Hello,

We run server halls and need a duplex multimode fibre patch cord with an LC plug pair at each end. It links 10 Gb/s, 850 nm transceivers to patch panels, over runs of 1.5 m. We expect to use 250,000 a year and want a works cost of no more than 3.50 euros each.

The plugs follow IEC 61754-20. Our ports are 4.69 mm square, 12.1 mm deep and 6.25 mm apart, within 0.1. They take a frame 4.42 to 4.52 mm square, with catch faces 8.5 to 8.7 mm behind the nose and 4.2 to 4.4 mm wide. To let go, the catches must come down to 3.5 mm above the fibre. The free tip of the 1.25 mm ferrule stands 10.3 to 10.5 mm ahead of the catch faces, and must press with 5 to 6 N when pushed back 0.5 mm. Loss may be 0.5 dB per connection.

Duplex ports sit side by side, so a pair may be at most 13.5 mm wide. Technicians change cords in a running rack, one-handed and without tools, with no more than 10 N of thumb effort. Nothing may snag when a cord is drawn out through others. Transmit at one end must reach receive at the other, and people must be able to tell the two fibres apart at both ends.

Each plug must hold the 44 N straight pull of our acceptance test, and 5 N downward from a hanging cord. Ports reach 55 °C. We count on 500 connections, and rigid plastics must be V-0 grades.

The work goes to a moulding and turned-parts shop with an assembly bench. It does not run polyetherimide, and fills polycarbonates and polysulphones only in walls of 1 mm or more. Hands trained on fibre are scarce, so please keep their work to the fibre itself.

Regards,
Purchasing, data hall operations

**Design reasoning**

**Half a millimetre of wall**

The port settles the outside, so I start with what is left inside. The frame is 4.47 mm square, the middle of the permitted band. Into it must go a ferrule that can move, a spring behind it, and something that closes the plug and takes the cord pull.

The ferrule has to give way by 0.5 mm under 5 to 6 N, which keeps the two glass faces together despite small errors in length. It therefore floats. I press it into a brass barrel whose cone rests on a seat in the housing. When a mating ferrule pushes it back, the cone leaves the seat and the ferrule can align itself in the port's sleeve. A hexagonal flange, 2.7 mm across flats in a 2.9 mm hexagon, limits rotation to about 8.5 degrees either way.

That flange is 3.12 mm across its corners. With 1 mm walls, the frame would leave only 2.47 mm, so polycarbonate and polysulphone are out at this shop, and polyetherimide is not run there. I take PA6 V0 and accept that it is softer and swells with moisture. The housing wall is 0.50 to 0.55 mm round the rear socket, and 0.30 mm at the thinnest place, in the grooves that lead the rear body's barbs in.

The spring is 0.35 mm stainless wire, 2.4 mm outside, with seven active coils. Its rate is 70,000 × 0.35⁴ / (8 × 2.05³ × 7) = 2.18 N/mm. It is fitted 2.0 mm short of its free length, so a 0.5 mm push gives 2.5 × 2.18 = 5.4 N. The flange meets the rear body after 1 mm. The spring is then 4.2 mm long, against about 3.15 mm solid.

**Two plugs or one**

I consider moulding both plugs as one body. The frames would stand 1.78 mm apart, and blades of steel that thin would have to form the windows and the undersides of the latches between them. One bad fibre would also scrap both. I choose four single plugs per cord, joined in pairs by a clip. One housing mould then serves a million pieces a year, which suits the cost aim.

The housing mould parts sideways, so the latch and the side windows need no slides of their own. A core draws from each end and a small slide from the floor. The latch is 0.7 mm thick, rooted near the nose and rising rearward at 15 degrees. The slot beneath it runs forward to 2.3 mm from the nose, which gives 6.3 mm of bending length ahead of the catch faces.

**Keeping the pull out of the glass**

The cord's aramid yarn takes the pull. It is spread over a brass post and held by an aluminium sleeve crimped into a groove. The post could be pressed into the rear body, but only about 0.75 mm of polyamide surrounds it, and a press fit there would creep loose in a warm port. So the rear body is moulded round the post. A groove locks it lengthwise and a knurl stops it turning. The price is loading an insert into the mould, which needs no fibre training.

The rear body snaps into the housing with two barbs. They catch 0.32 mm over their lower half, falling to 0.17 mm toward the roof, where the housing wall gives least. An opening in the housing floor, running on as a 1 mm slit through the collar, lets the walls spread. The bearing area is 1.08 mm² for the pair, so 44 N gives 41 MPa.

The buffered fibre runs free through a PTFE guide tube from the barrel into the post. It is 16.5 mm long, so it ends 1.3 mm inside the post and still 0.3 mm inside at full travel. It also carries the epoxy past the spring.

A glue-lined shrink tube grips sleeve and jacket. Over it goes a TPE boot, 22.5 mm long and tapering from 5.8 to 4.3 mm, with three shallow grooves to soften the tail. It is moulded on a core that draws from the wide end.

**One thumb, two latches**

Bare latch tips would catch on other cords, and a thumb would have to find two of them. The clip therefore carries one trigger, 8.6 mm wide, rooted at its rear and reaching 1.4 mm forward over both tips. Pressing it turns the latches down about 20.5 degrees until they lie on their frames, with the catches 3.46 mm above the fibre. The trigger's front edge swings to about 12.2 mm from the nose, just behind the 12.1 mm that enters the port.

The trigger's own upright back, rounded at the top, stands about 3 mm above the boots, and would stop a 1.8 mm cord leg that lies on them. A slope on the clip would stiffen the trigger and shift its swing, which clears the port by only about 0.1 mm. So each boot carries a ramp instead, 4.6 mm wide, which rises at 30 degrees to 5.4 mm above the fibre and ends 0.2 mm behind the trigger. The trigger swings away from it.

The clip could wrap right round the plugs, but they would then have to be threaded in before the boots. Open jaws take finished plugs from the side. They have one section along the plug's axis, so the mould is a straight pull without slides. That is a choice the cost aim makes for me.

**Bought parts and bench work**

I buy the zirconia ferrules, the shrink tube and the OM3 zipcord. Barrels are turned from hexagon bar and nickel-plated, posts are turned from round bar, and sleeves and guide tubes are cut from tube.

General hands press ferrule into barrel, push on the guide tube, add the spring and snap the plug together empty. Boots, shrink tubes and sleeves are threaded on the cord. Trained hands then inject epoxy through the guide tube, feed in the fibre, cure and cleave. The yarn is crimped, the tube shrunk and the boot pushed home with its ramp on the latch's side. The ferrule stands 1.8 mm proud of the nose, so it can be polished in the finished plug. The plugs are snapped into their clips, and polarity is checked last.

One leg has red boots with white tubes, the other black boots with yellow tubes. The colours change sides between the ends, so transmit leads to receive. The cord is packed in three loose turns.

**What is settled and what is not**

- **Reach:** met, about 1.7 m from nose to nose for runs of 1.5 m. OM3 fibre carries 10 Gb/s at 850 nm over 300 m.
- **Width:** met, against 13.5 mm. The boots are widest, at 6.25 + 5.8 = 12.05 mm as moulded and about 12.4 mm once stretched over their tubes.
- **Frame, catches and pitch:** met as drawn at 4.47, 8.6 and 6.25 mm, with ears 4.3 mm wide. Moisture should swell the frame to about 4.50 and the catch distance to about 8.67, still inside, but with only 0.02 to 0.03 mm left for moulding tolerance, so damp plugs must be measured. The other sizes in IEC 61754-20 are still to be checked.
- **Ferrule tip:** met as drawn at 10.4 mm; swelling adds about 0.04. That leaves 0.06 mm below the limit for moulding, turning, pressing and polishing, so it too needs measuring on damp, finished plugs.
- **Ferrule force:** 5.4 N by calculation, to be tested. I estimate that the latch gives 0.09 mm, and twice that when damp, which brings the force down to about 5.05 N. Only 0.05 N is then left for the spring's own tolerance, so its free length must be recalculated with the broader latch.
- **Release height:** to be tested. It is 3.46 mm as drawn, but swelling raises it to about 3.49 mm, which leaves almost nothing for moulding tolerance. The tab's thickness at the ears sets this height and must come down a little. The trigger's narrow clearance from the port is to be tried at the same time.
- **Thumb effort:** to be tested; I estimate 6 N as drawn. Latches 4.3 mm broad would raise it to as much as 6 × 4.3 / 3.3 = 7.8 N.
- **One hand, no tools:** met by the layout.
- **No snagging:** to be tested. The trigger covers the latch tips, and the boots' ramps lead a cord leg over its back. Carried on by 1 mm, a ramp's line reaches 5.4 + 1 × tan 30° = 5.98 mm above the fibre, where it just touches the trigger's rounded top, so the leg meets no step. Between the ramps are 6.25 - 4.6 = 1.65 mm, too narrow for a 1.8 mm leg. Only the boots' grip on their tubes keeps the ramps upright, and that must be tried too.
- **Polarity and marking:** met; each leg keeps its colours and changes sides.
- **44 N pull:** likely missed by damp plugs, and to be tested once changed. The barbs see 41 MPa from the cord, about 46 MPa with the spring's push, and the latch an estimated 53 MPa, while damp PA6 yields at about 45 MPa. The latch must be broader (at the 4.3 mm of its ears it would see 53 × 3.3 / 4.3 = 41 MPa) and the barbs taller; how far must be worked out with the thumb effort, the bench snap and the room in the port, which is sure to take 4.3 mm only where the ears stand.
- **5 N downward:** to be tested. Strain in the slit collar may reach 2.5% if a port supports less than the full frame; the collar's section must be worked out for that case.
- **500 connections and 55 °C:** to be tested. Full release strains the latches by an estimated 3%, close to the yield of dry PA6, and polyamide creeps when warm. The latch's thickness and bending length must be settled along with its new breadth.
- **Loss:** to be tested on polished cords.
- **V-0:** to be tested. The rigid mouldings are in a V-0 grade, but its rating at these thin walls must be confirmed.
- **Trained hands:** met by the layout; they bond, cleave and polish, and general hands do the rest.
- **Cost:** not costed, and to be worked out against the 3.50 euros before tooling. The common plug, the slide-free clip and the snap joints serve it.

One more weak spot is the bench snap of rear body into housing, which I estimate at about 5% strain at a window corner. Taller barbs will raise it. The mouldings must be conditioned with moisture first, not snapped dry, and the snap tried with the new barbs.

The model that follows still has the 3.3 mm latch, the thicker tab and the low barbs. I would not release it for tooling until all three are redrawn.

design.py (build123d, millimetres) builds the pieces and their assembly, and ends with product, the parts list, where each made piece names the folder of its shop programs. Its other words: bodies: what moves as one, the first standing still; joins: how the copies of a body hold; joints: a tree, each at 0 in the pose drawn; flexible: thin and springy; stops: copies that meet at the end of a range; followers: pushed along until they touch; springs: their two ends; cables: drawn only; order: each copy with the way it comes from, and how far; show: about six seconds of the product at work; set: formed after fitting; limbs: a latch, tab or flap that bends as part of its piece; yearly: how many are made in a year; spec: the ratings, loads, sizes and flows of such a product; tools: tool points with their payload.

FILE: design.py
"""LC duplex OM3 patch cord: a zipcord with a clipped pair of LC plugs at each end."""
from math import cos, hypot, radians, sin, sqrt, tan

from build123d import *


# In a plug, x runs from the nose back to the cord, and z from the fibre up to the latch.
DRAFT = 0.5
GAP = 0.03  # a side, round the rear body's nose
PLAY = 0.2  # wherever else two mouldings must pass or snap

# LC plug face, IEC 61754-20
PITCH = 6.25
FRAME, FRAME_R, FRAME_LEN = 4.47, 0.4, 12.1
RECESS_D, RECESS_DEPTH = 3.1, 3.4
CATCH_X, EAR_W, EAR_TOP = 8.6, 4.3, 5.05
ROOT_X, ROOT_TOP, LATCH_W, TAB_W = 1.2, 5.65 - FRAME / 2, 3.3, 2.3
FERRULE_D, FERRULE_TIP_D, FERRULE_CHAMFER, FERRULE_BORE = 1.249, 0.75, 0.4, 0.127
FERRULE_X, FERRULE_OUT, FERRULE_LEN = CATCH_X - 10.4, 4.95, 6.5

# Housing
HOUSING_LEN, NOSE_CHAMFER = 13.3, 0.35
COLLAR_W, COLLAR_DOWN = 5, 2.9
LATCH_T, LATCH_ANGLE, KNEE_X = 0.7, 15, 4.6
SLOT_X = 2.5
EAR_X, EAR_NOSE, EAR_FLAT, TIP_X, TIP_T, TIP_R = 6, 0.2, 0.4, 14.1, 0.5, 0.2
TAB_T = EAR_TOP - ROOT_TOP + LATCH_T - (CATCH_X - KNEE_X) * tan(radians(LATCH_ANGLE))
WINDOW_X, WINDOW_LEN, WINDOW_H, WINDOW_Z, WINDOW_R = 6.3, 2, 2.5, -0.25, 0.3
THROAT_D, KEY_AF, KEY_D, SOCKET, SOCKET_R, MOUTH_CHAMFER = 2.1, 2.9, 3.25, 3.36, 0.4, 0.15
RELIEF_X, RELIEF_W, SLIT_W = 4.2, 2.4, 1  # an opening in the floor and a slit through the collar let the walls spread
RAMP_X = 8.6  # grooves lead the barbs through the collar, and run out here

# Barrel, guide tube and spring
CONE_D, CONE_ANGLE, FLANGE_AF, FLANGE_LEN = 1.8, 25, 2.7, 2.15
TAIL_D, TAIL_LEN, SPIGOT_D, SPIGOT_LEN = 1.65, 1.4, 1.3, 1.4
POCKET_D, POCKET_DEPTH = 1.235, FERRULE_LEN - FERRULE_OUT  # reamed; the ferrule is pressed in to its length
BUFFER_HOLE, FUNNEL_D = 1, 1.2  # the buffer is potted in the barrel right up to the ferrule
ENTRY_D, ENTRY_DEPTH = 0.9, 0.7  # the ferrule's cone, which leads the glass into its bore
GUIDE_D, GUIDE_WALL, GUIDE_LEN = 1.5, 0.15, 16.5
WIRE, SPRING_D, SPRING_COILS, SPRING_FITTED, SPRING_FREE = 0.35, 2.4, 7, 5.2, 7.2  # 5.4 N when mated
MATED, TRAVEL = 0.5, 1  # how far the ferrule gives way in a port, and at its rear stop
BARREL_X, BARREL_LEN = FERRULE_X + FERRULE_OUT, FLANGE_LEN + TAIL_LEN + SPIGOT_LEN
SPRING_X = BARREL_X + FLANGE_LEN
STOP_X, CUP_FLOOR = SPRING_X + TRAVEL, SPRING_X + SPRING_FITTED
SOCKET_X = STOP_X - PLAY

# Rear body
BLOCK_X, BLOCK_R, PLUG_LEN = 14.3, 0.15, 19
BARB_W, BARB_Y, BARB_FLAT, BARB_LEN = WINDOW_H - 2 * WINDOW_R, 2.02, 0.3, 1.5
BARB_FALL = 0.15  # the barb's upper half falls away toward the roof, where the housing's wall gives least
CUP_D = 2.6

# Crimp post and crimp sleeve
POST_X, POST_LEN, POST_D, POST_BORE, POST_CHAMFER = 14.8, 9.7, 2.9, 1.7, 0.15
GROOVE_D, GROOVE_W, KEY_GROOVE, CRIMP_GROOVE = 2.5, 1, 2.6, 7
KNURLS = [(0, KEY_GROOVE), (5, CRIMP_GROOVE)]  # from, to: one keys the post against turning, one bites the yarn
SLEEVE_LEN, SLEEVE_D, SLEEVE_TUBE_D, SLEEVE_WALL = 6.5, 3.55, 3.8, 0.3  # uncrimped, it leaves 0.15 round the post for the yarn

# Zipcord, a bought cable: jacket of a leg, buffer and glass
LEG_D, BUFFER_D, GLASS_D = 1.8, 0.9, 0.125

# Heat-shrink tube and boot
SHRINK_X, SHRINK_WALL, SHRINK_CONE = PLUG_LEN + 1, 0.25, 3
SHRINK_GRIP, BOOT_GRIP = 0.09, 0.4  # each is drawn so much smaller than what it grips
SHRINK_BORE = SLEEVE_D - SHRINK_GRIP
SHRINK_TAIL_D = hypot(LEG_D, 2 * sqrt(SHRINK_WALL * (SHRINK_BORE + SHRINK_WALL)))  # its wall thickens as it shrinks onto the jacket
BOOT_BORE, BOOT_WAIST_BORE, BOOT_TAIL_BORE = SHRINK_BORE + 2 * SHRINK_WALL - BOOT_GRIP, 3, SHRINK_TAIL_D
SHRINK_BEND_R, SHRINK_BEND, SHRINK_DROOP = 88, 11, 25
BOOT_LEN, BOOT_D, BOOT_WAIST, BOOT_WAIST_D, BOOT_TAIL_D, BOOT_R = 22.5, 5.8, 13, 5.2, 4.3, 0.3
FLEX_X, FLEX_PITCH, FLEX_COUNT, FLEX_R, FLEX_DEPTH = 14.5, 2.4, 3, 0.5, 0.12
BOOT_RAMP_TOP, BOOT_RAMP_ANGLE, BOOT_RAMP_W = 5.4, 30, 4.6  # in line with the trigger's rounded back; a cord leg can't get between two

# Duplex clip
JAW = FRAME - 0.08  # the jaws' tips pinch the rear bodies, so that the noses stay level and parallel
JAW_ROOT = FRAME + 2 * GAP  # their roots, which cannot give, stand clear
CLIP_WALL, CLIP_R, LIP, LEAD_IN, UPPER_JAW_X = 0.6, 0.9, 0.3, 0.35, 15
CLIP_H, RIB_END = JAW + 2 * CLIP_WALL, BLOCK_X - PLAY / 4
RIB_W, RIB_H, TONGUE_W = 2.6, 3, PITCH - COLLAR_W - 2 * GAP
TRIGGER_W, TRIGGER_T, TRIGGER_X, TRIGGER_ANGLE, TRIGGER_R = 8.6, 0.4, 12.7, 12, 1.2
LATCH_SWING, TRIGGER_SWING = 20.5, 33.5  # until the latches lie on their frames, with the ears as low as the latch's root

# Where the two ends and the three turns of the cord lie; it is 1.7 m long
ENDS = [Location((-23, 0, BOOT_D / 2), (0, 0, 127)), Location((17.5, 7, BOOT_D / 2), (0, 0, 48))]
LAY = [(-68, 61, 1.5), (-77.5, 87.5, 1.5), (-75.5, 120, 2), (-64, 154, 2), (-38.5, 183, 2),
       (2, 196.5, 2.5), (42, 179.5, 2.5), (63, 148.5, 5), (67.5, 120, 6.5), (56, 91.5, 6.5), (33, 76.5, 6.5),
       (0.5, 68, 4), (-31, 70.5, 2), (-55.5, 88, 2), (-66.5, 120, 4.5), (-58.5, 150, 9), (-33.5, 174, 7),
       (2, 187.5, 6.5), (38, 182.5, 6), (65, 156.5, 3), (74.5, 127.5, 2), (59, 91.5, 2), (33, 78.5, 2),
       (1, 77.5, 2.5), (-31.5, 86.5, 2.5), (-54, 106, 2), (-62.5, 131, 2), (-54, 160.5, 2), (-29.5, 181, 2),
       (2, 190.5, 2), (37.5, 177.5, 2), (61.5, 148, 2), (69.5, 123, 2), (56, 93.5, 3), (33, 79, 5.5),
       (0.5, 71, 5), (-31, 75.5, 4.5), (-54.5, 93.5, 5), (-63, 119, 6), (-56, 153.5, 5), (-31.5, 178, 4.5),
       (2, 189.5, 6), (33.5, 188, 6), (61.5, 171, 2.5), (80, 139.5, 2), (81, 101.5, 1.5), (71.5, 72, 1.5)]


def cone_x(d):
    """Where the barrel's cone, and its seat, are d across."""
    return BARREL_X + (d - CONE_D) / 2 / tan(radians(CONE_ANGLE))


def on_latch(x, above=0):
    """A point on the latch's rising underside, or so far above it."""
    return x, ROOT_TOP - LATCH_T + (x - KNEE_X) * tan(radians(LATCH_ANGLE)) + above


def on_trigger(x, above=0):
    """A point on the trigger's underside, which just clears the latch's rounded tip, or so far above it."""
    a = radians(TRIGGER_ANGLE)
    return x, on_latch(TIP_X, TAB_T)[1] + above / cos(a) + (TIP_X - x) * tan(a)


def make_housing():
    top = FRAME / 2
    with BuildPart() as housing:
        with BuildSketch(Plane.YZ):
            RectangleRounded(FRAME, FRAME, FRAME_R)
        extrude(amount=FRAME_LEN)
        chamfer(housing.faces().sort_by(Axis.X)[0].edges(), NOSE_CHAMFER)
        # The collar is too big to enter the port
        with BuildSketch(Plane.YZ.offset(FRAME_LEN)), Locations((0, (top - COLLAR_DOWN) / 2)):
            RectangleRounded(COLLAR_W, top + COLLAR_DOWN, FRAME_R)
        extrude(amount=HOUSING_LEN - FRAME_LEN)
        # Latch: root and springy beam, the ears that catch, and the tab, which tapers so that it can lie flat on the frame
        with BuildSketch(Plane.XZ) as beam:
            with BuildLine():
                side = Polyline((SLOT_X, top), (ROOT_X, top), (ROOT_X, ROOT_TOP), on_latch(KNEE_X, LATCH_T), on_latch(CATCH_X, LATCH_T),
                                on_latch(CATCH_X), on_latch(KNEE_X), (SLOT_X, ROOT_TOP - LATCH_T))
                TangentArc(side @ 1, side @ 0, tangent=(-1, 0))
            make_face()
            fillet(beam.vertices().group_by(Axis.X)[0].sort_by(Axis.Y)[-1], FRAME_R)
        extrude(amount=LATCH_W / 2, both=True)
        with BuildSketch(Plane.XZ):
            Polygon(on_latch(EAR_X), on_latch(CATCH_X), on_latch(CATCH_X, TAB_T), on_latch(CATCH_X - EAR_FLAT, TAB_T),
                    on_latch(EAR_X, EAR_NOSE), align=None)
        extrude(amount=EAR_W / 2, both=True)
        with BuildSketch(Plane.XZ) as tab:
            Polygon(on_latch(CATCH_X), on_latch(TIP_X, TAB_T - TIP_T), on_latch(TIP_X, TAB_T), on_latch(CATCH_X, TAB_T), align=None)
            fillet(tab.vertices().group_by(Axis.X)[-1], TIP_R)
        extrude(amount=TAB_W / 2, both=True)
        # Nose recess, cone seat and hexagon key
        with BuildSketch(Plane.YZ):
            Circle(RECESS_D / 2)
        extrude(amount=RECESS_DEPTH, taper=DRAFT, mode=Mode.SUBTRACT)
        with BuildSketch():
            Polygon((RECESS_DEPTH, 0), (cone_x(FLANGE_AF), 0), (cone_x(FLANGE_AF), FLANGE_AF / 2),
                    (cone_x(THROAT_D), THROAT_D / 2), (RECESS_DEPTH, THROAT_D / 2), align=None)
        revolve(axis=Axis.X, mode=Mode.SUBTRACT)
        with BuildSketch(Plane.YZ.offset(cone_x(FLANGE_AF))):
            RegularPolygon(KEY_AF / 2, 6, major_radius=False)
            Circle(KEY_D / 2, mode=Mode.INTERSECT)
        extrude(amount=STOP_X - cone_x(FLANGE_AF), mode=Mode.SUBTRACT)
        # Socket for the rear body, with the grooves and windows for its barbs, the opening in the floor and the slit
        with BuildSketch(Plane.YZ.offset(SOCKET_X)):
            RectangleRounded(SOCKET, SOCKET, SOCKET_R)
        extrude(amount=HOUSING_LEN, taper=-DRAFT, mode=Mode.SUBTRACT)
        chamfer(housing.faces().filter_by(Axis.X).sort_by_distance((HOUSING_LEN, 0, 0))[0].inner_wires()[0].edges(), MOUTH_CHAMFER)
        with BuildSketch(Plane.XY.offset(WINDOW_Z)):
            Polygon((RAMP_X, 0), (HOUSING_LEN, 0), (HOUSING_LEN, BARB_Y), (RAMP_X, SOCKET / 2), align=None)
            mirror(about=Plane.XZ)
        extrude(amount=BARB_W / 2 + GAP, both=True, mode=Mode.SUBTRACT)
        with BuildSketch(Plane.XZ), Locations((WINDOW_X + WINDOW_LEN / 2, WINDOW_Z)):
            RectangleRounded(WINDOW_LEN, WINDOW_H, WINDOW_R)
        extrude(amount=FRAME, both=True, mode=Mode.SUBTRACT)
        with BuildSketch(), Locations(((RELIEF_X + FRAME_LEN - PLAY) / 2, 0)):
            SlotOverall(FRAME_LEN - PLAY - RELIEF_X, RELIEF_W)
            Rectangle(HOUSING_LEN, SLIT_W, align=(Align.MIN, Align.CENTER))
        extrude(amount=-COLLAR_DOWN, mode=Mode.SUBTRACT)
    return housing.part


def make_ferrule():
    # The tip is polished to a shallow dome, and is flat here
    with BuildPart() as ferrule:
        with BuildSketch():
            Polygon((0, FERRULE_BORE / 2), (FERRULE_LEN - ENTRY_DEPTH, FERRULE_BORE / 2), (FERRULE_LEN, ENTRY_D / 2),
                    (FERRULE_LEN, FERRULE_D / 2), (FERRULE_CHAMFER, FERRULE_D / 2), (0, FERRULE_TIP_D / 2), align=None)
        revolve(axis=Axis.X)
    return ferrule.part


def make_barrel():
    with BuildPart() as barrel:
        with BuildSketch(Plane.YZ):
            RegularPolygon(FLANGE_AF / 2, 6, major_radius=False)
        extrude(amount=FLANGE_LEN)
        with BuildSketch(Plane.YZ):
            Circle(CONE_D / 2)
        extrude(amount=FLANGE_LEN, taper=-CONE_ANGLE, mode=Mode.INTERSECT)
        with BuildSketch(Plane.YZ.offset(FLANGE_LEN)):
            Circle(TAIL_D / 2)
        extrude(amount=TAIL_LEN)
        with BuildSketch(Plane.YZ.offset(FLANGE_LEN + TAIL_LEN)):
            Circle(SPIGOT_D / 2)
        extrude(amount=SPIGOT_LEN)
        with Locations(Plane.ZY):
            Hole(POCKET_D / 2, POCKET_DEPTH)
        with Locations(Plane.YZ.offset(BARREL_LEN)):
            CounterSinkHole(BUFFER_HOLE / 2, FUNNEL_D / 2, counter_sink_angle=90)
    return barrel.part


def tube(d, wall, length, plane=Plane.YZ):
    with BuildPart() as plain:
        with BuildSketch(plane):
            Circle(d / 2)
            Circle(d / 2 - wall, mode=Mode.SUBTRACT)
        extrude(amount=length)
    return plain.part


def make_guide_tube():
    # It is stretched over the spigot, and is straight here
    return tube(GUIDE_D, GUIDE_WALL, GUIDE_LEN)


def make_spring():
    """The room that the coil fills as fitted."""
    return tube(SPRING_D, WIRE, SPRING_FITTED, Plane.XY)


def make_crimp_post():
    # Its two knurled bands are smooth here
    with BuildPart() as post:
        with BuildSketch() as wall:
            with Locations((0, POST_BORE / 2)):
                Rectangle(POST_LEN, (POST_D - POST_BORE) / 2, align=Align.MIN)
            chamfer(wall.vertices().group_by(Axis.X)[-1], POST_CHAMFER)
            with Locations((KEY_GROOVE, GROOVE_D / 2), (CRIMP_GROOVE, GROOVE_D / 2)):
                Rectangle(GROOVE_W, POST_D, align=Align.MIN, mode=Mode.SUBTRACT)
        revolve(axis=Axis.X)
    return post.part


def make_rear_body():
    """Shares its origin with the housing that it snaps into."""
    catch, nose = WINDOW_X + WINDOW_LEN, SOCKET - 2 * GAP
    with BuildPart() as body:
        with BuildSketch(Plane.YZ.offset(STOP_X)):
            RectangleRounded(nose, nose, SOCKET_R - GAP)
        extrude(amount=BLOCK_X - STOP_X, taper=-DRAFT)
        # The block tapers like the clip's jaws, which bear on its whole length
        with BuildSketch(Plane.YZ.offset(PLUG_LEN)):
            RectangleRounded(FRAME, FRAME, BLOCK_R)
        extrude(amount=BLOCK_X - PLUG_LEN, taper=DRAFT)
        with BuildSketch(Plane.XY.offset(WINDOW_Z)):
            Polygon((catch - BARB_LEN, 0), (catch, 0), (catch, BARB_Y), (catch - BARB_FLAT, BARB_Y), (catch - BARB_LEN, nose / 2), align=None)
            mirror(about=Plane.XZ)
        extrude(amount=BARB_W / 2, both=True)
        with BuildSketch(Plane.YZ.offset(catch)):
            upper = WINDOW_Z + BARB_W / 2
            Polygon((BARB_Y, WINDOW_Z), (BARB_Y, upper), (BARB_Y - BARB_FALL, upper), align=None)
            mirror(about=Plane.YZ)
        extrude(amount=-BARB_LEN, mode=Mode.SUBTRACT)
        # Cup for the spring, the guide tube's passage, flush with the post's bore, and the room of the post that is moulded in
        with BuildSketch(Plane.YZ.offset(STOP_X)):
            Circle(CUP_D / 2)
        extrude(amount=SPRING_FITTED - TRAVEL, taper=DRAFT, mode=Mode.SUBTRACT)
        with BuildSketch(Plane.YZ.offset(POST_X)):
            Circle(POST_BORE / 2)
        extrude(amount=CUP_FLOOR - POST_X, taper=-DRAFT, mode=Mode.SUBTRACT)
        with BuildSketch(), Locations((POST_X, 0)):
            Rectangle(POST_LEN, POST_D / 2, align=Align.MIN)
            with Locations((KEY_GROOVE, GROOVE_D / 2)):
                Rectangle(GROOVE_W, POST_D, align=Align.MIN, mode=Mode.SUBTRACT)
        revolve(axis=Axis.X, mode=Mode.SUBTRACT)
    return body.part


def make_crimp_sleeve():
    """As crimped, with a bead in the post's groove."""
    # The cord's aramid yarn, which lies under the sleeve, is left out
    start, bead = POST_X + CRIMP_GROOVE - PLUG_LEN, (POST_D - GROOVE_D) / 2
    course = [(0, 0), (start, 0), (start + bead, bead), (start + GROOVE_W - bead, bead), (start + GROOVE_W, 0), (SLEEVE_LEN, 0)]
    with BuildPart() as sleeve:
        with BuildSketch():
            Polygon(*[(x, POST_D / 2 - sunk) for x, sunk in course],
                    *[(x, SLEEVE_D / 2 - sunk) for x, sunk in course[::-1]], align=None)
        revolve(axis=Axis.X)
    return sleeve.part


def make_shrink_tube():
    """As shrunk. Its origin is where it leaves the boot; from there it follows its leg of the cord toward -y."""
    front, shoulder = SHRINK_X - PLUG_LEN - BOOT_LEN, SLEEVE_LEN - BOOT_LEN
    wide, narrow = (SHRINK_BORE, SHRINK_BORE + 2 * SHRINK_WALL), (LEG_D, SHRINK_TAIL_D)
    course = [(front, *wide), (shoulder, *wide), (shoulder + SHRINK_CONE, *narrow), (0, *narrow)]
    with BuildPart() as shrunk:
        with BuildSketch():
            Polygon(*[(x, bore / 2) for x, bore, d in course], *[(x, d / 2) for x, bore, d in course[::-1]], align=None)
        revolve(axis=Axis.X)
        revolve(shrunk.faces().sort_by(Axis.X)[-1], Axis((0, -SHRINK_BEND_R, 0), (0, 0, -1)), SHRINK_BEND)
    return shrunk.part


def make_boot():
    with BuildPart() as boot:
        # A ramp leads other cords over the trigger's back; its underside is hollowed to end within the boot's wall
        with BuildSketch(Plane.XZ):
            Polygon((PLAY, 0), (PLAY + BOOT_RAMP_TOP / tan(radians(BOOT_RAMP_ANGLE)), 0), (PLAY, BOOT_RAMP_TOP), align=None)
        extrude(amount=BOOT_RAMP_W / 2, both=True)
        with BuildSketch(Plane.YZ):
            Circle(BOOT_TAIL_D / 2)
        extrude(amount=BOOT_WAIST, mode=Mode.SUBTRACT)
        with BuildSketch() as wall:
            Polygon((0, BOOT_BORE / 2), (SLEEVE_LEN, BOOT_BORE / 2), (BOOT_WAIST, BOOT_WAIST_BORE / 2), (BOOT_LEN, BOOT_TAIL_BORE / 2),
                    (BOOT_LEN, BOOT_TAIL_D / 2), (BOOT_WAIST, BOOT_WAIST_D / 2), (0, BOOT_D / 2), align=None)
            ends = wall.vertices().group_by(Axis.X)
            fillet([ends[0].sort_by(Axis.Y)[-1], ends[-1].sort_by(Axis.Y)[-1]], BOOT_R)
            # Shallow grooves soften the tail
            fall = (BOOT_WAIST_D - BOOT_TAIL_D) / 2 / (BOOT_LEN - BOOT_WAIST)
            grooves = [FLEX_X + k * FLEX_PITCH for k in range(FLEX_COUNT)]
            with Locations([(x, BOOT_WAIST_D / 2 - (x - BOOT_WAIST) * fall + FLEX_R - FLEX_DEPTH) for x in grooves]):
                Circle(FLEX_R, mode=Mode.SUBTRACT)
        revolve(axis=Axis.X)
    return boot.part

def make_duplex_clip():
    """Its origin lies midway between the two noses."""
    with BuildPart() as clip:
        with BuildSketch(Plane.YZ.offset(PLUG_LEN)):
            RectangleRounded(PITCH + CLIP_H, CLIP_H, CLIP_R)
        extrude(amount=RIB_END - PLUG_LEN, taper=DRAFT)
        # Two jaws, open to the sides, whose lips snap over the rear bodies
        with BuildSketch(Plane.YZ.offset(PLUG_LEN)) as jaws:
            inner, outer = (PITCH - FRAME) / 2, (PITCH + FRAME) / 2
            with PolarLocations(0, 2):
                Polygon((inner, -JAW_ROOT / 2), (outer, -JAW / 2), (outer, JAW / 2), (inner, JAW_ROOT / 2), align=None)
            fillet(jaws.vertices(), BLOCK_R)
        extrude(amount=RIB_END - PLUG_LEN, taper=DRAFT, mode=Mode.SUBTRACT)
        with BuildSketch(Plane.YZ.offset(PLUG_LEN)):
            lip, flare = FRAME / 2 - LIP, (PITCH + CLIP_H) / 2 - LEAD_IN
            mouth = [(PITCH / 2, lip), (flare, lip), (flare + 1, lip + 1)]
            with PolarLocations(0, 2):
                Polygon(*[(y, -z) for y, z in mouth], *mouth[::-1], align=None)
        extrude(amount=RIB_END - PLUG_LEN, taper=DRAFT, mode=Mode.SUBTRACT)
        # The upper jaws start further back, to let the latches' tips down
        with BuildSketch(Plane.XY.offset(RIB_H / 2)), Locations((UPPER_JAW_X, 0)):
            Rectangle(PLUG_LEN, 3 * PITCH, align=(Align.MAX, Align.CENTER))
        extrude(amount=CLIP_H, mode=Mode.SUBTRACT)
        # The middle wall runs on as a rib in the necks, which pushes and pulls the plugs, and a tongue between the collars
        with BuildSketch(), Locations((RIB_END, 0)):
            Rectangle(RIB_END - HOUSING_LEN - PLAY / 4, RIB_W, align=(Align.MAX, Align.CENTER))
            Rectangle(RIB_END - FRAME_LEN - PLAY, TONGUE_W, align=(Align.MAX, Align.CENTER))
        extrude(amount=RIB_H / 2, both=True)
        # Trigger, over both latches; through its whole stroke it stays behind the frame that enters the port
        with BuildSketch(Plane.XZ):
            with BuildLine():
                root = PLUG_LEN - TRIGGER_T
                FilletPolyline((root, (JAW + CLIP_WALL) / 2), on_trigger(root), on_trigger(TRIGGER_X), radius=TRIGGER_R)
                offset(amount=TRIGGER_T, side=Side.RIGHT)
            make_face()
        extrude(amount=TRIGGER_W / 2, both=True)
        fillet(clip.edges().filter_by(Axis.Y).sort_by_distance((TRIGGER_X, 0, on_trigger(TRIGGER_X)[1]))[:2], TRIGGER_T / 3)
        foot = clip.edges().filter_by(Axis.Y).sort_by_distance((root, 0, CLIP_H / 2))[0]
        fillet(foot, TRIGGER_T)
    return clip.part


# Plugs 1 and 3 have red boots, 2 and 4 black. Seen from the nose they change sides between the ends: A leads to B.
END = {1: 1, 2: 1, 3: 2, 4: 2}
SIDE = {1: 1, 2: -1, 3: -1, 4: 1}
PLUG = {n: ENDS[END[n] - 1] * Pos(0, SIDE[n] * PITCH / 2, 0) for n in END}
TAIL = {n: PLUG[n] * Pos(PLUG_LEN + BOOT_LEN, 0, 0) * Rot(90 - (90 - SHRINK_DROOP) * SIDE[n], 0, 0) for n in END}
TUBE = {n: f"{'White' if n % 2 else 'Yellow'} shrink tube-{END[n]}" for n in END}
BOOT = {n: f"{'Red' if n % 2 else 'Black'} boot-{END[n]}" for n in END}

if __name__ == "__main__":
    housing, rear_body, clip, boot = make_housing(), make_rear_body(), make_duplex_clip(), make_boot()
    ferrule, barrel, guide, spring = make_ferrule(), make_barrel(), make_guide_tube(), make_spring()
    post, sleeve, shrink = make_crimp_post(), make_crimp_sleeve(), make_shrink_tube()
    assembly = Compound(children=[
        *[PLUG[n] * housing for n in PLUG],  # Housing
        *[PLUG[n] * Pos(FERRULE_X, 0, 0) * ferrule for n in PLUG],  # Ferrule
        *[PLUG[n] * Pos(BARREL_X, 0, 0) * barrel for n in PLUG],  # Barrel
        *[PLUG[n] * Pos(SPRING_X + TAIL_LEN, 0, 0) * guide for n in PLUG],  # Guide tube
        *[PLUG[n] * Pos(SPRING_X, 0, 0) * Rot(0, 90, 0) * spring for n in PLUG],  # Spring
        *[PLUG[n] * rear_body for n in PLUG],  # Rear body
        *[PLUG[n] * Pos(POST_X, 0, 0) * post for n in PLUG],  # Crimp post
        *[PLUG[n] * Pos(PLUG_LEN, 0, 0) * sleeve for n in PLUG],  # Crimp sleeve
        *[TAIL[n] * shrink for n in (1, 3)],  # White shrink tube
        *[TAIL[n] * shrink for n in (2, 4)],  # Yellow shrink tube
        *[PLUG[n] * Pos(PLUG_LEN, 0, 0) * boot for n in (1, 3)],  # Red boot
        *[PLUG[n] * Pos(PLUG_LEN, 0, 0) * boot for n in (2, 4)],  # Black boot
        *[end * clip for end in ENDS],  # Duplex clip
    ])


def at(place, x, y=0, z=0):
    return (place * Pos(x, y, z)).position


def way(place, x, y=0):
    return at(place, x, y) - place.position


def lead(n, sign):
    """The jacket's way from the crimp post out through the shrink tube, or back."""
    mouth = TAIL[n] * Pos(0, -SHRINK_BEND_R, 0) * Rot(0, 0, -SHRINK_BEND) * Pos(0, SHRINK_BEND_R, 0)
    places = PLUG[n] * Pos(POST_X + POST_LEN, 0, 0), TAIL[n], mouth
    return [["cord", place.position, way(place, sign)] for place in places][::sign]


def leg(first, last):
    """One leg of the zipcord from plug to plug: beside its mate in the leads, above or below it in the coil."""
    # The thin web that joins the legs is left out, and the fibre inside the jacket too
    line = [at(ENDS[0], PLUG_LEN + BOOT_LEN), *map(Vector, LAY), at(ENDS[1], PLUG_LEN + BOOT_LEN)]
    coil = []
    for k, (before, here, after) in enumerate(zip(line, line[1:], line[2:])):
        ahead, roll = (after - before).normalized(), radians(30 * min(k, len(LAY) - 1 - k, 3))
        beside = Vector(-ahead.Y, ahead.X) * cos(roll) + Vector(0, 0, sin(roll))
        coil.append(["cord", here + beside * SIDE[first] * LEG_D / 2, ahead])
    return {"d": LEG_D, "finish": "#3fc4d2 plastic", "through": lead(first, 1) + coil + lead(last, -1)}


def fibre(n):
    """Bare glass, bonded in the ferrule, and the buffered fibre from the ferrule's back through the barrel to the jacket."""
    tip, back, spigot = ([f"ferrule {n}", at(PLUG[n], x), way(PLUG[n], 1)]
                         for x in (FERRULE_X, FERRULE_X + FERRULE_LEN, BARREL_X + BARREL_LEN))
    return [{"d": GLASS_D, "finish": "clear", "through": [tip, back]},
            {"d": BUFFER_D, "finish": "white plastic", "through": [back, spigot, lead(n, 1)[0]]}]


def plug_steps(n):
    # The plug is snapped together empty; then epoxy and fibre are fed in through the guide tube
    # Boot, shrink tube and sleeve are first threaded on the cord
    # The rear body is not pushed on its post but moulded round it
    def put(copy, sign=1):
        return {"put": [copy], "from": way(PLUG[n], sign), "travel": 20}

    return [{"group": f"ferrule unit {n}", "steps": [{"put": [f"Barrel-{n}"]}, put(f"Ferrule-{n}", -1), put(f"Guide tube-{n}")]},
            {"group": f"rear unit {n}", "steps": [{"put": [f"Crimp post-{n}"]}, put(f"Rear body-{n}", -1)]},
            {"group": f"plug {n}", "steps": [
                {"put": [f"Housing-{n}"]}, put(f"@ferrule unit {n}"), put(f"Spring-{n}"), put(f"@rear unit {n}"),
                put(f"Crimp sleeve-{n}"), put(TUBE[n]), {"put": [BOOT[n]], "along": TUBE[n]}]}]


# Latch and trigger bend along their length; each turns about one line here
LATCH_HINGE_X, TRIGGER_HINGE_Z = 4.3, 4.4
LATCH_ROOT, LATCH_BOX = (LATCH_HINGE_X, 0, ROOT_TOP - LATCH_T / 2), [[LATCH_HINGE_X, -3, FRAME / 2 + PLAY], [15, 3, 7]]
TRIGGER_ROOT, TRIGGER_BOX = (PLUG_LEN - TRIGGER_T / 2, 0, TRIGGER_HINGE_Z), [[11, -6, TRIGGER_HINGE_Z], [20, 6, 8]]
BEIGE = "#d2c9b0 plastic"
SHRINK = {"material": "polyolefin", "grams": 0.08, "flexible": True}

product = {
    "name": "LC duplex OM3 patch cord",
    "yearly": 250000,
    "pieces": {
        "Housing": {"folder": "housing", "material": "PA6 V0", "finish": BEIGE},
        "Ferrule": {"bought": "LC ferrule 1.25 x 6.5, multimode", "material": "zirconia ceramic", "finish": "white ceramic", "grams": 0.05},
        "Barrel": {"folder": "barrel", "material": "brass C360", "finish": "nickel"},
        "Guide tube": {"folder": "guide_tube", "material": "PTFE", "finish": "white plastic", "flexible": True},
        "Spring": {"folder": "spring", "material": "stainless steel 304", "finish": "stainless steel"},
        "Rear body": {"folder": "rear_body", "material": "PA6 V0", "finish": "#cfcdbf plastic"},
        "Crimp post": {"folder": "crimp_post", "material": "brass C360", "finish": "brass"},
        "Crimp sleeve": {"folder": "crimp_sleeve", "material": "aluminium 3003-H14", "finish": "aluminium", "set": True},
        "White shrink tube": {"bought": "heat-shrink tube 4.5/1.5 x 38, thin wall, glue-lined, white", "finish": "#ece8e6 plastic", **SHRINK},
        "Yellow shrink tube": {"bought": "heat-shrink tube 4.5/1.5 x 38, thin wall, glue-lined, yellow", "finish": "#ecd04a plastic", **SHRINK},
        "Red boot": {"folder": "boot", "material": "TPE", "finish": "#e6352b plastic"},
        "Black boot": {"folder": "boot", "material": "TPE", "finish": "#24262c plastic"},
        "Duplex clip": {"folder": "duplex_clip", "material": "PA6 V0", "finish": BEIGE},
    },
    "bodies": {"cord": ["Housing-1"], **{f"ferrule {n}": [f"Ferrule-{n}", f"Barrel-{n}", f"Guide tube-{n}"] for n in PLUG}},
    # Guide tube and boot are stretched on, and the shrink tube is shrunk on with hot air
    "joins": [join for n in PLUG for join in (
        [f"Ferrule-{n}", f"Barrel-{n}", "press"], [f"Guide tube-{n}", f"Barrel-{n}", "press"],
        [f"Rear body-{n}", f"Housing-{n}", "snap"], [f"Rear body-{n}", f"Crimp post-{n}", "overmould"],
        [f"Crimp sleeve-{n}", f"Crimp post-{n}", "crimp"], [TUBE[n], f"Crimp sleeve-{n}", "press"],
        [BOOT[n], TUBE[n], "press"], [f"Duplex clip-{END[n]}", f"Rear body-{n}", "snap"])],
    "joints": [{"name": f"float {n}", "type": "slide", "on": "cord", "moves": f"ferrule {n}",
                "at": at(PLUG[n], BARREL_X), "axis": way(PLUG[n], 1), "range": [0, TRAVEL]} for n in PLUG],
    "stops": [stop for n in PLUG for stop in (
        {"joint": f"float {n}", "at": 0, "between": [f"Barrel-{n}", f"Housing-{n}"]},
        {"joint": f"float {n}", "at": TRAVEL, "between": [f"Barrel-{n}", f"Rear body-{n}"]},
        {"joint": f"latch {n}", "at": LATCH_SWING, "between": [f"latch {n}", f"Housing-{n}"]})],
    "springs": [{"copy": f"Spring-{n}", "from": [f"ferrule {n}", at(PLUG[n], SPRING_X)], "to": ["cord", at(PLUG[n], CUP_FLOOR)]}
                for n in PLUG],
    "limbs": [*[{"name": f"latch {n}", "of": f"Housing-{n}", "box": LATCH_BOX, "at": at(PLUG[n], *LATCH_ROOT),
                 "axis": way(PLUG[n], 0, 1), "range": [0, LATCH_SWING]} for n in PLUG],
              *[{"name": f"trigger {k}", "of": f"Duplex clip-{k}", "box": TRIGGER_BOX, "at": at(end, *TRIGGER_ROOT),
                 "axis": way(end, 0, -1), "range": [0, TRIGGER_SWING]} for k, end in enumerate(ENDS, 1)]],
    "followers": [{"joint": f"latch {n}", "between": [f"latch {n}", f"trigger {END[n]}"], "toward": -1} for n in PLUG],
    "cables": [leg(1, 3), leg(2, 4), *[run for n in PLUG for run in fibre(n)]],
    "order": [*[step for n in PLUG for step in plug_steps(n)],
              *[{"put": [f"Duplex clip-{k}"], "from": [0, 0, 1], "travel": 15} for k in (1, 2)],
              *[{"put": [f"@plug {n}"], "from": way(PLUG[n], 0, SIDE[n]), "travel": 10} for n in PLUG]],
    "show": [{"move": {f"float {n}": MATED for n in PLUG}, "seconds": 1.5},
             {"move": {"trigger 1": TRIGGER_SWING, "trigger 2": TRIGGER_SWING}, "seconds": 2},
             {"move": {f"float {n}": 0 for n in PLUG}, "seconds": 1},
             {"move": {"trigger 1": 0, "trigger 2": 0}, "seconds": 1.5}],
    "spec": {"mates": [["Housing-1", "LC duplex plug"], ["Housing-3", "LC duplex plug"]],
             "swap": {"pull": way(ENDS[0], 1), "grip": "Duplex clip-1", "release": "trigger 1", "tools": False},
             "work": [{"drive": "trigger 1", "by": "finger", "out": "latch 1", "travel": 20}],
             "loads": [{"on": "Crimp post-1", "newtons": 44, "way": way(ENDS[0], 1), "at": at(PLUG[1], POST_X + POST_LEN)}]},
}
